We keep getting asked for an equal vacuum tee in the ISO-K 100 size. The buyers are labs and coating shops who want to split a pump line or hang a gauge, valve or second pump on it. They open the line every few weeks and wipe the ports, and damp room air gets in each time. I expect we'd sell about 600 a year. All three ports have to take standard ISO 1609 hardware: flange 130 mm across and 12 mm thick, centring recess 102.2 mm across and 4.5 mm deep, claws that hook 2 mm into the back and bear between 115 and 125 mm diameter. Some customers use loose bolted flanges, so the rim must also hold their 3 mm retaining wire, half sunk, centred 5 mm behind the face. Existing lines are laid out in inches, so each port face sits 4 1/8 in (104.8 mm) from the crossing of the axes, within 0.5 mm, and the faces must be square or parallel within half a degree.

It should work down to 1e-7 mbar, leak less than 1e-8 mbar l/s of helium, and pass at least 250 l/s of air straight through in high vacuum. Venting can push it to 1.3 bar absolute. It sees air, nitrogen and argon, and gets baked at 120 °C. Whatever hangs on a port can put 80 Nm of bending into it. One person fits it overhead, so keep it under 2.8 kg.

I'd like it to cost us no more than $250 finished, tested and packed, with any tooling written off over three years. We're an ordinary fabrication shop: TIG bays, mills, lathes, saws, a laser, a press, tube benders, tumbling, washing and a leak detector. Foundries, forges, platers and moulders are all within reach.

# The design

**What the line asks of it**

The ports are fixed by ISO 1609 and the arms by the customers' pipework. What I can choose is the passage, the wall, how the body is made, and how each flange is joined to it.

Three loads count. Room air presses on the wall at 1 bar. Venting pushes outward by 0.3 bar, but I check the plain wall at a full 1.5 bar difference. The third is 80 Nm on a port, and it will matter most where the branch leaves the run.

**Tube size and wall**

The flow target sets the bore. For a 3 1/2 inch tube with a 2 mm wall, bore 84.9 mm, the long-tube formula gives 12 × 8.49³ / 20.96 = 350 l/s. The mouth alone passes about 657 l/s, and the two in series give 228 l/s, which misses 250. A 4 inch tube, 101.6 × 2 mm, has a 97.6 mm bore. That gives 532 l/s for the tube and 868 l/s for the mouth, so about 330 l/s together.

Going larger spoils the flange joint. At 101.6 mm the whole tube wall lies inside the 102.2 mm recess, so a torch working through the port can reach all of it. A 104 mm tube would put part of its wall behind the sealing face.

Under 1 bar from outside, the plain wall carries 0.1 × 50.8 / 2 = 2.5 MPa. A long tube of this wall buckles at E/4(1−ν²) × (t/r)³, about 34 bar. Pressure would allow a thinner wall, but bending at the crotch does not favour it: local bending stress goes with the inverse square of thickness, so 1.5 mm would raise it by almost 80%. A 3 mm wall takes the tee to about 3.0 kg, over the limit. I use 2 mm throughout.

The material is stainless 304, bare inside and out, which air, nitrogen and argon don't attack. Mild steel would rust with the damp air at each venting, and plating inside a vacuum line is one more thing to flake. Aluminium would save mass, but its sealing faces scratch too easily for ports that are opened and wiped so often. Type 316L earns its price against chlorides, which this line doesn't see.

**Getting a branch out of a run of the same diameter**

The obvious body is a tube with a saddle-shaped hole and a coped branch welded into it. With equal diameters that seam is a curve in space, lying exactly in the crotch where the bending is worst, and it is awkward to dress inside.

Machining the run and its crotch from solid avoids the seam. It takes a block of about 198 × 102 × 108 mm, 17 kg of stainless for about 1 kg of part, which the $250 aim won't stand. A casting can have pores, and one that runs through the wall is a leak.

Pulling a collar out of the run tube is the neat way, but it needs a collaring machine that we don't have. Our press can make the same shape in two halves. I split the run on the plane that holds both axes. Each half then has no undercut, and the two are identical, so one set of tools makes both. I estimate the tools at $21,000, still to be confirmed; over 1,800 tees that is about $12 each. The price is about 300 mm of extra seam, which crosses the crotch at two points but lies in one plane and is open to dressing from both sides.

The crotch has a 4 mm radius outside and 6 mm inside, which keeps the 2 mm wall round the bend. The collar ends 57 mm from the run's axis. The outer radius finishes at 50.8 + 4 = 54.8 mm, so 2.2 mm of straight collar remains and the branch joint is a flat, square ring clear of the bend.

The rest of the branch is a 41.8 mm stub of stock tube. Pressing the branch to full length would save that ring seam, but the tools would grow from about 108 to 150 mm across. I take the smaller tools and the stock tube, and accept 319 mm of ring weld.

**Joining the flanges without trapping gas**

A fillet weld behind the flange would leave the gap between tube and flange open to the vacuum, where it would bleed gas for hours. I weld from inside instead. The tube enters a socket 6 mm deep from the back and stops on a thin land, 1.5 mm thick, between socket and recess. The weld fuses that land to the tube's end all round. The gap outside the tube stays open to room air, so helium can reach the weld in the leak test.

The socket is 101.9 mm H9 and the tube mouths are sized to 101.6 ± 0.2 mm, so diametral play runs from 0.1 to 0.59 mm.

The land carries the port's bending. 80 Nm puts 80,000 / (π × 49.8²) = 10.3 N per mm round the tube, and the air adds 2.5. With a lever of 1.3 mm from mid-wall to the recess wall, bending in a 1.5 mm land is 12.8 × 1.3 / (1.5² / 6), about 45 MPa, against a yield of 205 MPa. That holds only if the full 1.5 mm is fused.

**Making the pieces**

The flanges number 1,800 a year. A forged ring would still need turning all over, so dies would save little. They are turned from hollow bar; solid bar would waste a 0.7 kg core in each. Face, recess, land, socket and rim groove come from one chucking, so they share an axis, and the ring is then parted off. The claw groove lies on the back, so it needs a second set-up, and there I mill it. I start it at 112 mm instead of 115 mm. That makes it 6.5 mm wide, which lets in a 6 mm cutter and leaves the claws 1.5 mm of room inside.

The sealing face is turned to Ra 0.8 µm with a circular lay, so no tool mark crosses the O-ring.

The run halves are laser-cut from 2 mm annealed sheet, pressed and trimmed, then milled flat on the seams. The blank's edge stretches into the collar, and I expect the rim to thin to about 1.7 mm. The stub is sawn, and faced where it meets the collar.

Nothing is bought in finished. Centring rings, claws and bolted flanges belong to the customer's line.

**Order of welding**

1. Clamp the two halves on a mandrel, weld back and front seams under argon, and dress them flush. Size the mouths and face the collar.
2. Weld the stub to the collar with a plug through both bores, and dress the ring.
3. Face all three ends to 98.8 mm from the crossing. This trues the ends after the bow and shrinkage of the body seams, before any flange goes on. Tumble the body matt and degrease it.
4. Push each flange on to its land, clamp a chill to its face, and weld inside. The bead must stay below the recess floor, or the centring ring won't seat.
5. Passivate, rinse, dry, measure, leak test, wash, cap and bag.

**Check against the brief**

- ISO-K 100 ports: met in the drawn sizes, including claws and retaining wire: flange 130 × 12 mm, recess 102.2 × 4.5 mm, claw groove 2 mm deep from 112 to 125 mm, wire groove 1.5 mm deep and centred 5 mm behind the face.
- Arms of 104.8 ± 0.5 mm, faces within half a degree: to be tested. I set 0.4° as the acceptance limit. The flange welds come after the last facing cut, so their shrinkage must be measured on the first tees.
- 1e-7 mbar and the leak rate: to be tested. Every tee must show under 1e-9 mbar l/s.
- 250 l/s: met by calculation, about 330 l/s. Adding tube and mouth in series can read 12% high for so short a tube, which still leaves about 290 l/s.
- 1.3 bar absolute: to be tested, for the crotch's sake. The plain wall sees only 3.8 MPa even at a 1.5 bar difference.
- 80 Nm: the plain wall sees 5 MPa and the land about 45 MPa. At the crotch I estimate 40 to 100 MPa, to be tested.
- 120 °C bake: met. The customer's FKM rings set the limit, at 150 °C. At 120 °C the steel still yields only at about 150 MPa, against 45 MPa in the land and an estimated 100 MPa at most at the crotch.
- Under 2.8 kg: met at 2.45 kg, of which the flanges are about 0.44 kg each.
- $250: not costed as a whole. Pressed halves, hollow bar, stock tube and 304 serve it; the extra seams work against it. Material, shop hours, testing and packing must be priced, with the $12 of tooling, before release.

Three weak spots remain. The press trim must leave 1.5 mm for milling the seams, which the first pressings have to show. The sealing faces are finished before welding, so their flatness of 0.1 mm rests on the chill. And a land that isn't fused right through looks the same from inside, so one flange weld from each lot gets sectioned.

design.py (build123d, millimetres) builds the pieces and their assembly, and ends with product, the parts list, where each made piece names the folder of its shop programs. Its other words: bodies: what moves as one, the first standing still; joins: how the copies of a body hold; order: each copy with the way it comes from, and how far; yearly: how many are made in a year; spec: the ratings, loads, sizes and flows of such a product; fills: oil, gas, sand, potting or vacuum in a vessel, not drawn; tolerances: datums, sizes and fits that matter, by piece.

FILE: design.py
"""ISO-K 100 equal vacuum tee: a collared run, a butt-welded branch and three weld flanges in stainless 304."""
from build123d import *


MATERIAL = "stainless steel 304"
ARM = 104.8  # 4 1/8 inch from the crossing of the axes to each sealing face
ARM_TOL = 0.5  # on the welded tee
EDGE = 0.3  # chamfer or radius on edges that a hand or seal meets

# Tube, ISO 1127, 4 inch
TUBE_D = 101.6
TUBE_TOL = 0.2  # on the diameter of the mouths, which are sized between plug and ring
WALL = 2  # of tube and sheet alike
BORE = TUBE_D - 2 * WALL

# The collar thins to 1.7 at its rim and is drawn at the full wall
COLLAR_END = 57  # from the run's axis to the ring seam
CROTCH_R = 4  # outside

# Flange, ISO 1609, ISO-K 100
FLANGE_D = 130
FLANGE_T = 12
RECESS_D = 102.2  # takes the lips of the ISO 100 centering ring
RECESS_DEPTH = 4.5
CLAW_ID = 112  # groove for ISO-K claw clamps, which bear from 115 to 125
CLAW_OD = 125
CLAW_DEPTH = 2
RING_R = 1.5  # rim groove for the retaining ring of a loose ISO-F bolt flange
RING_Z = 5
LAND_R = 1
SOCKET_D = 101.9  # centres the flange on the tube, open to the air behind the weld
SOCKET_DEPTH = 6
CORNER_R = 0.4  # inside corner of the recess

TUBE_STOP = FLANGE_T - SOCKET_DEPTH  # from the sealing face to the tube's end
TUBE_END = ARM - TUBE_STOP  # from the crossing of the axes
BRANCH_L = TUBE_END - COLLAR_END


def make_flange():
    """The sealing face lies on z = 0; the tube enters from +z and stops on the weld land."""
    with BuildPart() as flange:
        with BuildSketch(Plane.XZ) as section:
            Polygon(
                (RECESS_D / 2, 0), (FLANGE_D / 2, 0),  # sealing face
                (FLANGE_D / 2, FLANGE_T), (SOCKET_D / 2, FLANGE_T),  # back
                (SOCKET_D / 2, TUBE_STOP), (BORE / 2, TUBE_STOP),  # floor of the socket
                (BORE / 2, RECESS_DEPTH), (RECESS_D / 2, RECESS_DEPTH),  # floor of the recess
                align=None,
            )
            land_edge, recess_corner = section.vertices().group_by(Axis.Y)[1].sort_by(Axis.X)
            fillet(recess_corner, CORNER_R)
            fillet(section.vertices().sort_by_distance(land_edge)[0], LAND_R)
            with Locations((CLAW_ID / 2, FLANGE_T)):
                Rectangle((CLAW_OD - CLAW_ID) / 2, CLAW_DEPTH, align=(Align.MIN, Align.MAX), mode=Mode.SUBTRACT)
            with Locations((FLANGE_D / 2, RING_Z)):
                Circle(RING_R, mode=Mode.SUBTRACT)
            _, *groove_edges, _ = section.vertices().group_by(Axis.X)[-1].sort_by(Axis.Y)
            fillet(groove_edges, EDGE)
            front, *_, back = section.vertices().group_by(Axis.Y)
            chamfer(front + back, EDGE)
        revolve(axis=Axis.Z)
    return flange.part


def tee_form(diameter, crotch_r, run_out=0):
    """Run and collar as one solid, with a crotch that fades out on the flanks: the outer skin, or the passage."""
    with BuildPart() as form:
        Cylinder(diameter / 2, 2 * (TUBE_END + run_out), rotation=(0, 0, 90))
        with BuildSketch(Plane.XZ.rotated((0, 90, 0))):
            Circle(diameter / 2)
        extrude(amount=COLLAR_END + run_out)
        fillet(form.edges().filter_by(GeomType.ELLIPSE), crotch_r)
    return form.part


def make_run_half():
    """Along z, on the +x side of its seams, with half the collar toward -y at mid length."""
    with BuildPart() as half:
        add(tee_form(TUBE_D, CROTCH_R))
        chamfer(half.faces().filter_by(Axis.Z).edges(), EDGE)  # leads into the socket
        add(tee_form(BORE, CROTCH_R + WALL), mode=Mode.SUBTRACT)
        split(bisect_by=Plane.YZ)
    return half.part


def make_branch_tube():
    """Along +z from the square end that butts on the collar."""
    with BuildPart() as branch:
        with BuildSketch():
            Circle(TUBE_D / 2)
        extrude(amount=BRANCH_L)
        chamfer(branch.edges().sort_by(Axis.Z)[-1], EDGE)  # leads into the socket
        Hole(BORE / 2)
    return branch.part


if __name__ == "__main__":
    flange, run_half = make_flange(), make_run_half()
    assembly = Compound(children=[
        Location((0, 0, ARM)) * run_half,  # Run half-1
        Location((0, 0, ARM), (0, 180, 0)) * run_half,  # Run half-2
        Location((0, -COLLAR_END, ARM), (90, 0, 0)) * make_branch_tube(),  # Branch tube-1
        Location((0, 0, 0)) * flange,  # Flange-1
        Location((0, 0, 2 * ARM), (180, 0, 0)) * flange,  # Flange-2
        Location((0, -ARM, ARM), (-90, 0, 0)) * flange,  # Flange-3
    ])

BODY = ["Run half-1", "Run half-2", "Branch tube-1"]
WELDMENT = [*BODY, "Flange-1", "Flange-2", "Flange-3"]
RATED_BAR = 1.5  # absolute; taken as the whole difference across the wall
ON_SEAL = [(RECESS_D + FLANGE_D) / 4, 0, 0]
ON_RECESS = [RECESS_D / 2, 0, RECESS_DEPTH / 2]
MID_WALL = (TUBE_D - WALL) / 2
FACED = {"place": 0.1}
GAUGED = {"size": [-TUBE_TOL, TUBE_TOL]}

product = {
    "name": "ISO-K 100 vacuum tee",
    "yearly": 600,
    "pieces": {
        "Run half": {"folder": "run_half", "material": MATERIAL, "finish": "matt stainless"},
        "Branch tube": {"folder": "branch_tube", "material": MATERIAL, "finish": "matt stainless"},
        "Flange": {"folder": "flange", "material": MATERIAL, "finish": "stainless"},
    },
    "bodies": {"tee": WELDMENT},
    "joins": [
        # Back and front seams: clamped on a mandrel, TIG through the full wall under argon, dressed flush on both sides
        ["Run half-2", "Run half-1", "weld"],
        # Ring seam, likewise, on the sized and faced collar, with a plug through both bores
        ["Branch tube-1", "Run half-1", "weld"],
        ["Branch tube-1", "Run half-2", "weld"],
        # On ends faced after those seams, against a chill: TIG all round on the vacuum side only, fusing the whole land
        ["Flange-1", "Run half-1", "weld"],
        ["Flange-1", "Run half-2", "weld"],
        ["Flange-2", "Run half-1", "weld"],
        ["Flange-2", "Run half-2", "weld"],
        ["Flange-3", "Branch tube-1", "weld"],
    ],
    "order": [
        {"put": ["Run half-1"]},
        {"put": ["Run half-2"], "from": [-1, 0, 0], "travel": 20},
        {"put": ["Branch tube-1"], "from": [0, -1, 0], "travel": 20},
        {"put": ["Flange-1"], "from": [0, 0, -1], "travel": 20},
        {"put": ["Flange-2"], "from": [0, 0, 1], "travel": 20},
        {"put": ["Flange-3"], "from": [0, -1, 0], "travel": 20},
    ],
    "fills": [{"in": "Run half-1", "of": "vacuum", "litres": 2}],  # run and branch are one room, shut by the mating flanges
    "tolerances": {
        "Run half": {
            "general": "ISO 2768-cL",
            "datums": [[MID_WALL, 0, -TUBE_END], [TUBE_D / 2, 0, -TUBE_END / 2]],
            "features": [
                {"at": [MID_WALL, 0, TUBE_END], **FACED},
                {"at": [MID_WALL, -COLLAR_END, 0], **FACED},
                {"at": [TUBE_D / 2, 0, TUBE_END - SOCKET_DEPTH / 2], **GAUGED},
            ],
        },
        "Branch tube": {
            "general": "ISO 2768-cL",
            "datums": [[MID_WALL, 0, 0], [0, TUBE_D / 2, BRANCH_L / 2]],
            "features": [
                {"at": [MID_WALL, 0, BRANCH_L], **FACED},
                {"at": [TUBE_D / 2, 0, BRANCH_L - SOCKET_DEPTH / 2], **GAUGED},
            ],
        },
        "Flange": {
            "general": "ISO 2768-mK",
            "datums": [ON_SEAL, ON_RECESS],
            "features": [
                {"at": ON_SEAL, "place": 0.05, "ra": 0.8},  # sealing face, circular lay
                {"at": ON_RECESS, "size": "H10", "ra": 1.6},
                {"at": [SOCKET_D / 2, 0, FLANGE_T - SOCKET_DEPTH / 2], "size": "H9"},
            ],
        },
    },
    "spec": {
        "size": [FLANGE_D, ARM + FLANGE_D / 2, 2 * ARM],
        "grams": 2450,
        "mates": [
            ["Flange-1", "ISO-K100 flange", [0, 0, 0], [0, 0, -1]],
            ["Flange-2", "ISO-K100 flange", [0, 0, 2 * ARM], [0, 0, 1]],
            ["Flange-3", "ISO-K100 flange", [0, -ARM, ARM], [0, -1, 0]],
        ],
        "vacuum": WELDMENT,
        "wetted": WELDMENT,
        "meets": ["air", "N2", "Ar"],
        "mbar": 1e-8,
        "acceptance": {  # of each welded tee; the throat on a sectioned sample of each lot
            "arm_mm": [ARM - ARM_TOL, ARM + ARM_TOL],
            "faces_parallel_and_square_deg": 0.4,
            "face_flatness_mm": 0.1,
            "flange_weld_throat_mm": TUBE_STOP - RECESS_DEPTH,
            "helium_leak_mbar_l_s": 1e-9,
        },
        "bar": RATED_BAR,
        "bake_c": 150,  # set by the FKM rings of the joints, which are sold apart
        "range_c": [-20, 150],
        "loads": [{"in": copy, "bar": RATED_BAR} for copy in BODY],
        "flows": [
            {"of": "air", "bar": RATED_BAR, "in": mouth, "out": [0, 0, TUBE_STOP], "bore": 97}
            for mouth in ([0, 0, 2 * ARM - TUBE_STOP], [0, TUBE_STOP - ARM, ARM])
        ],
    },
}
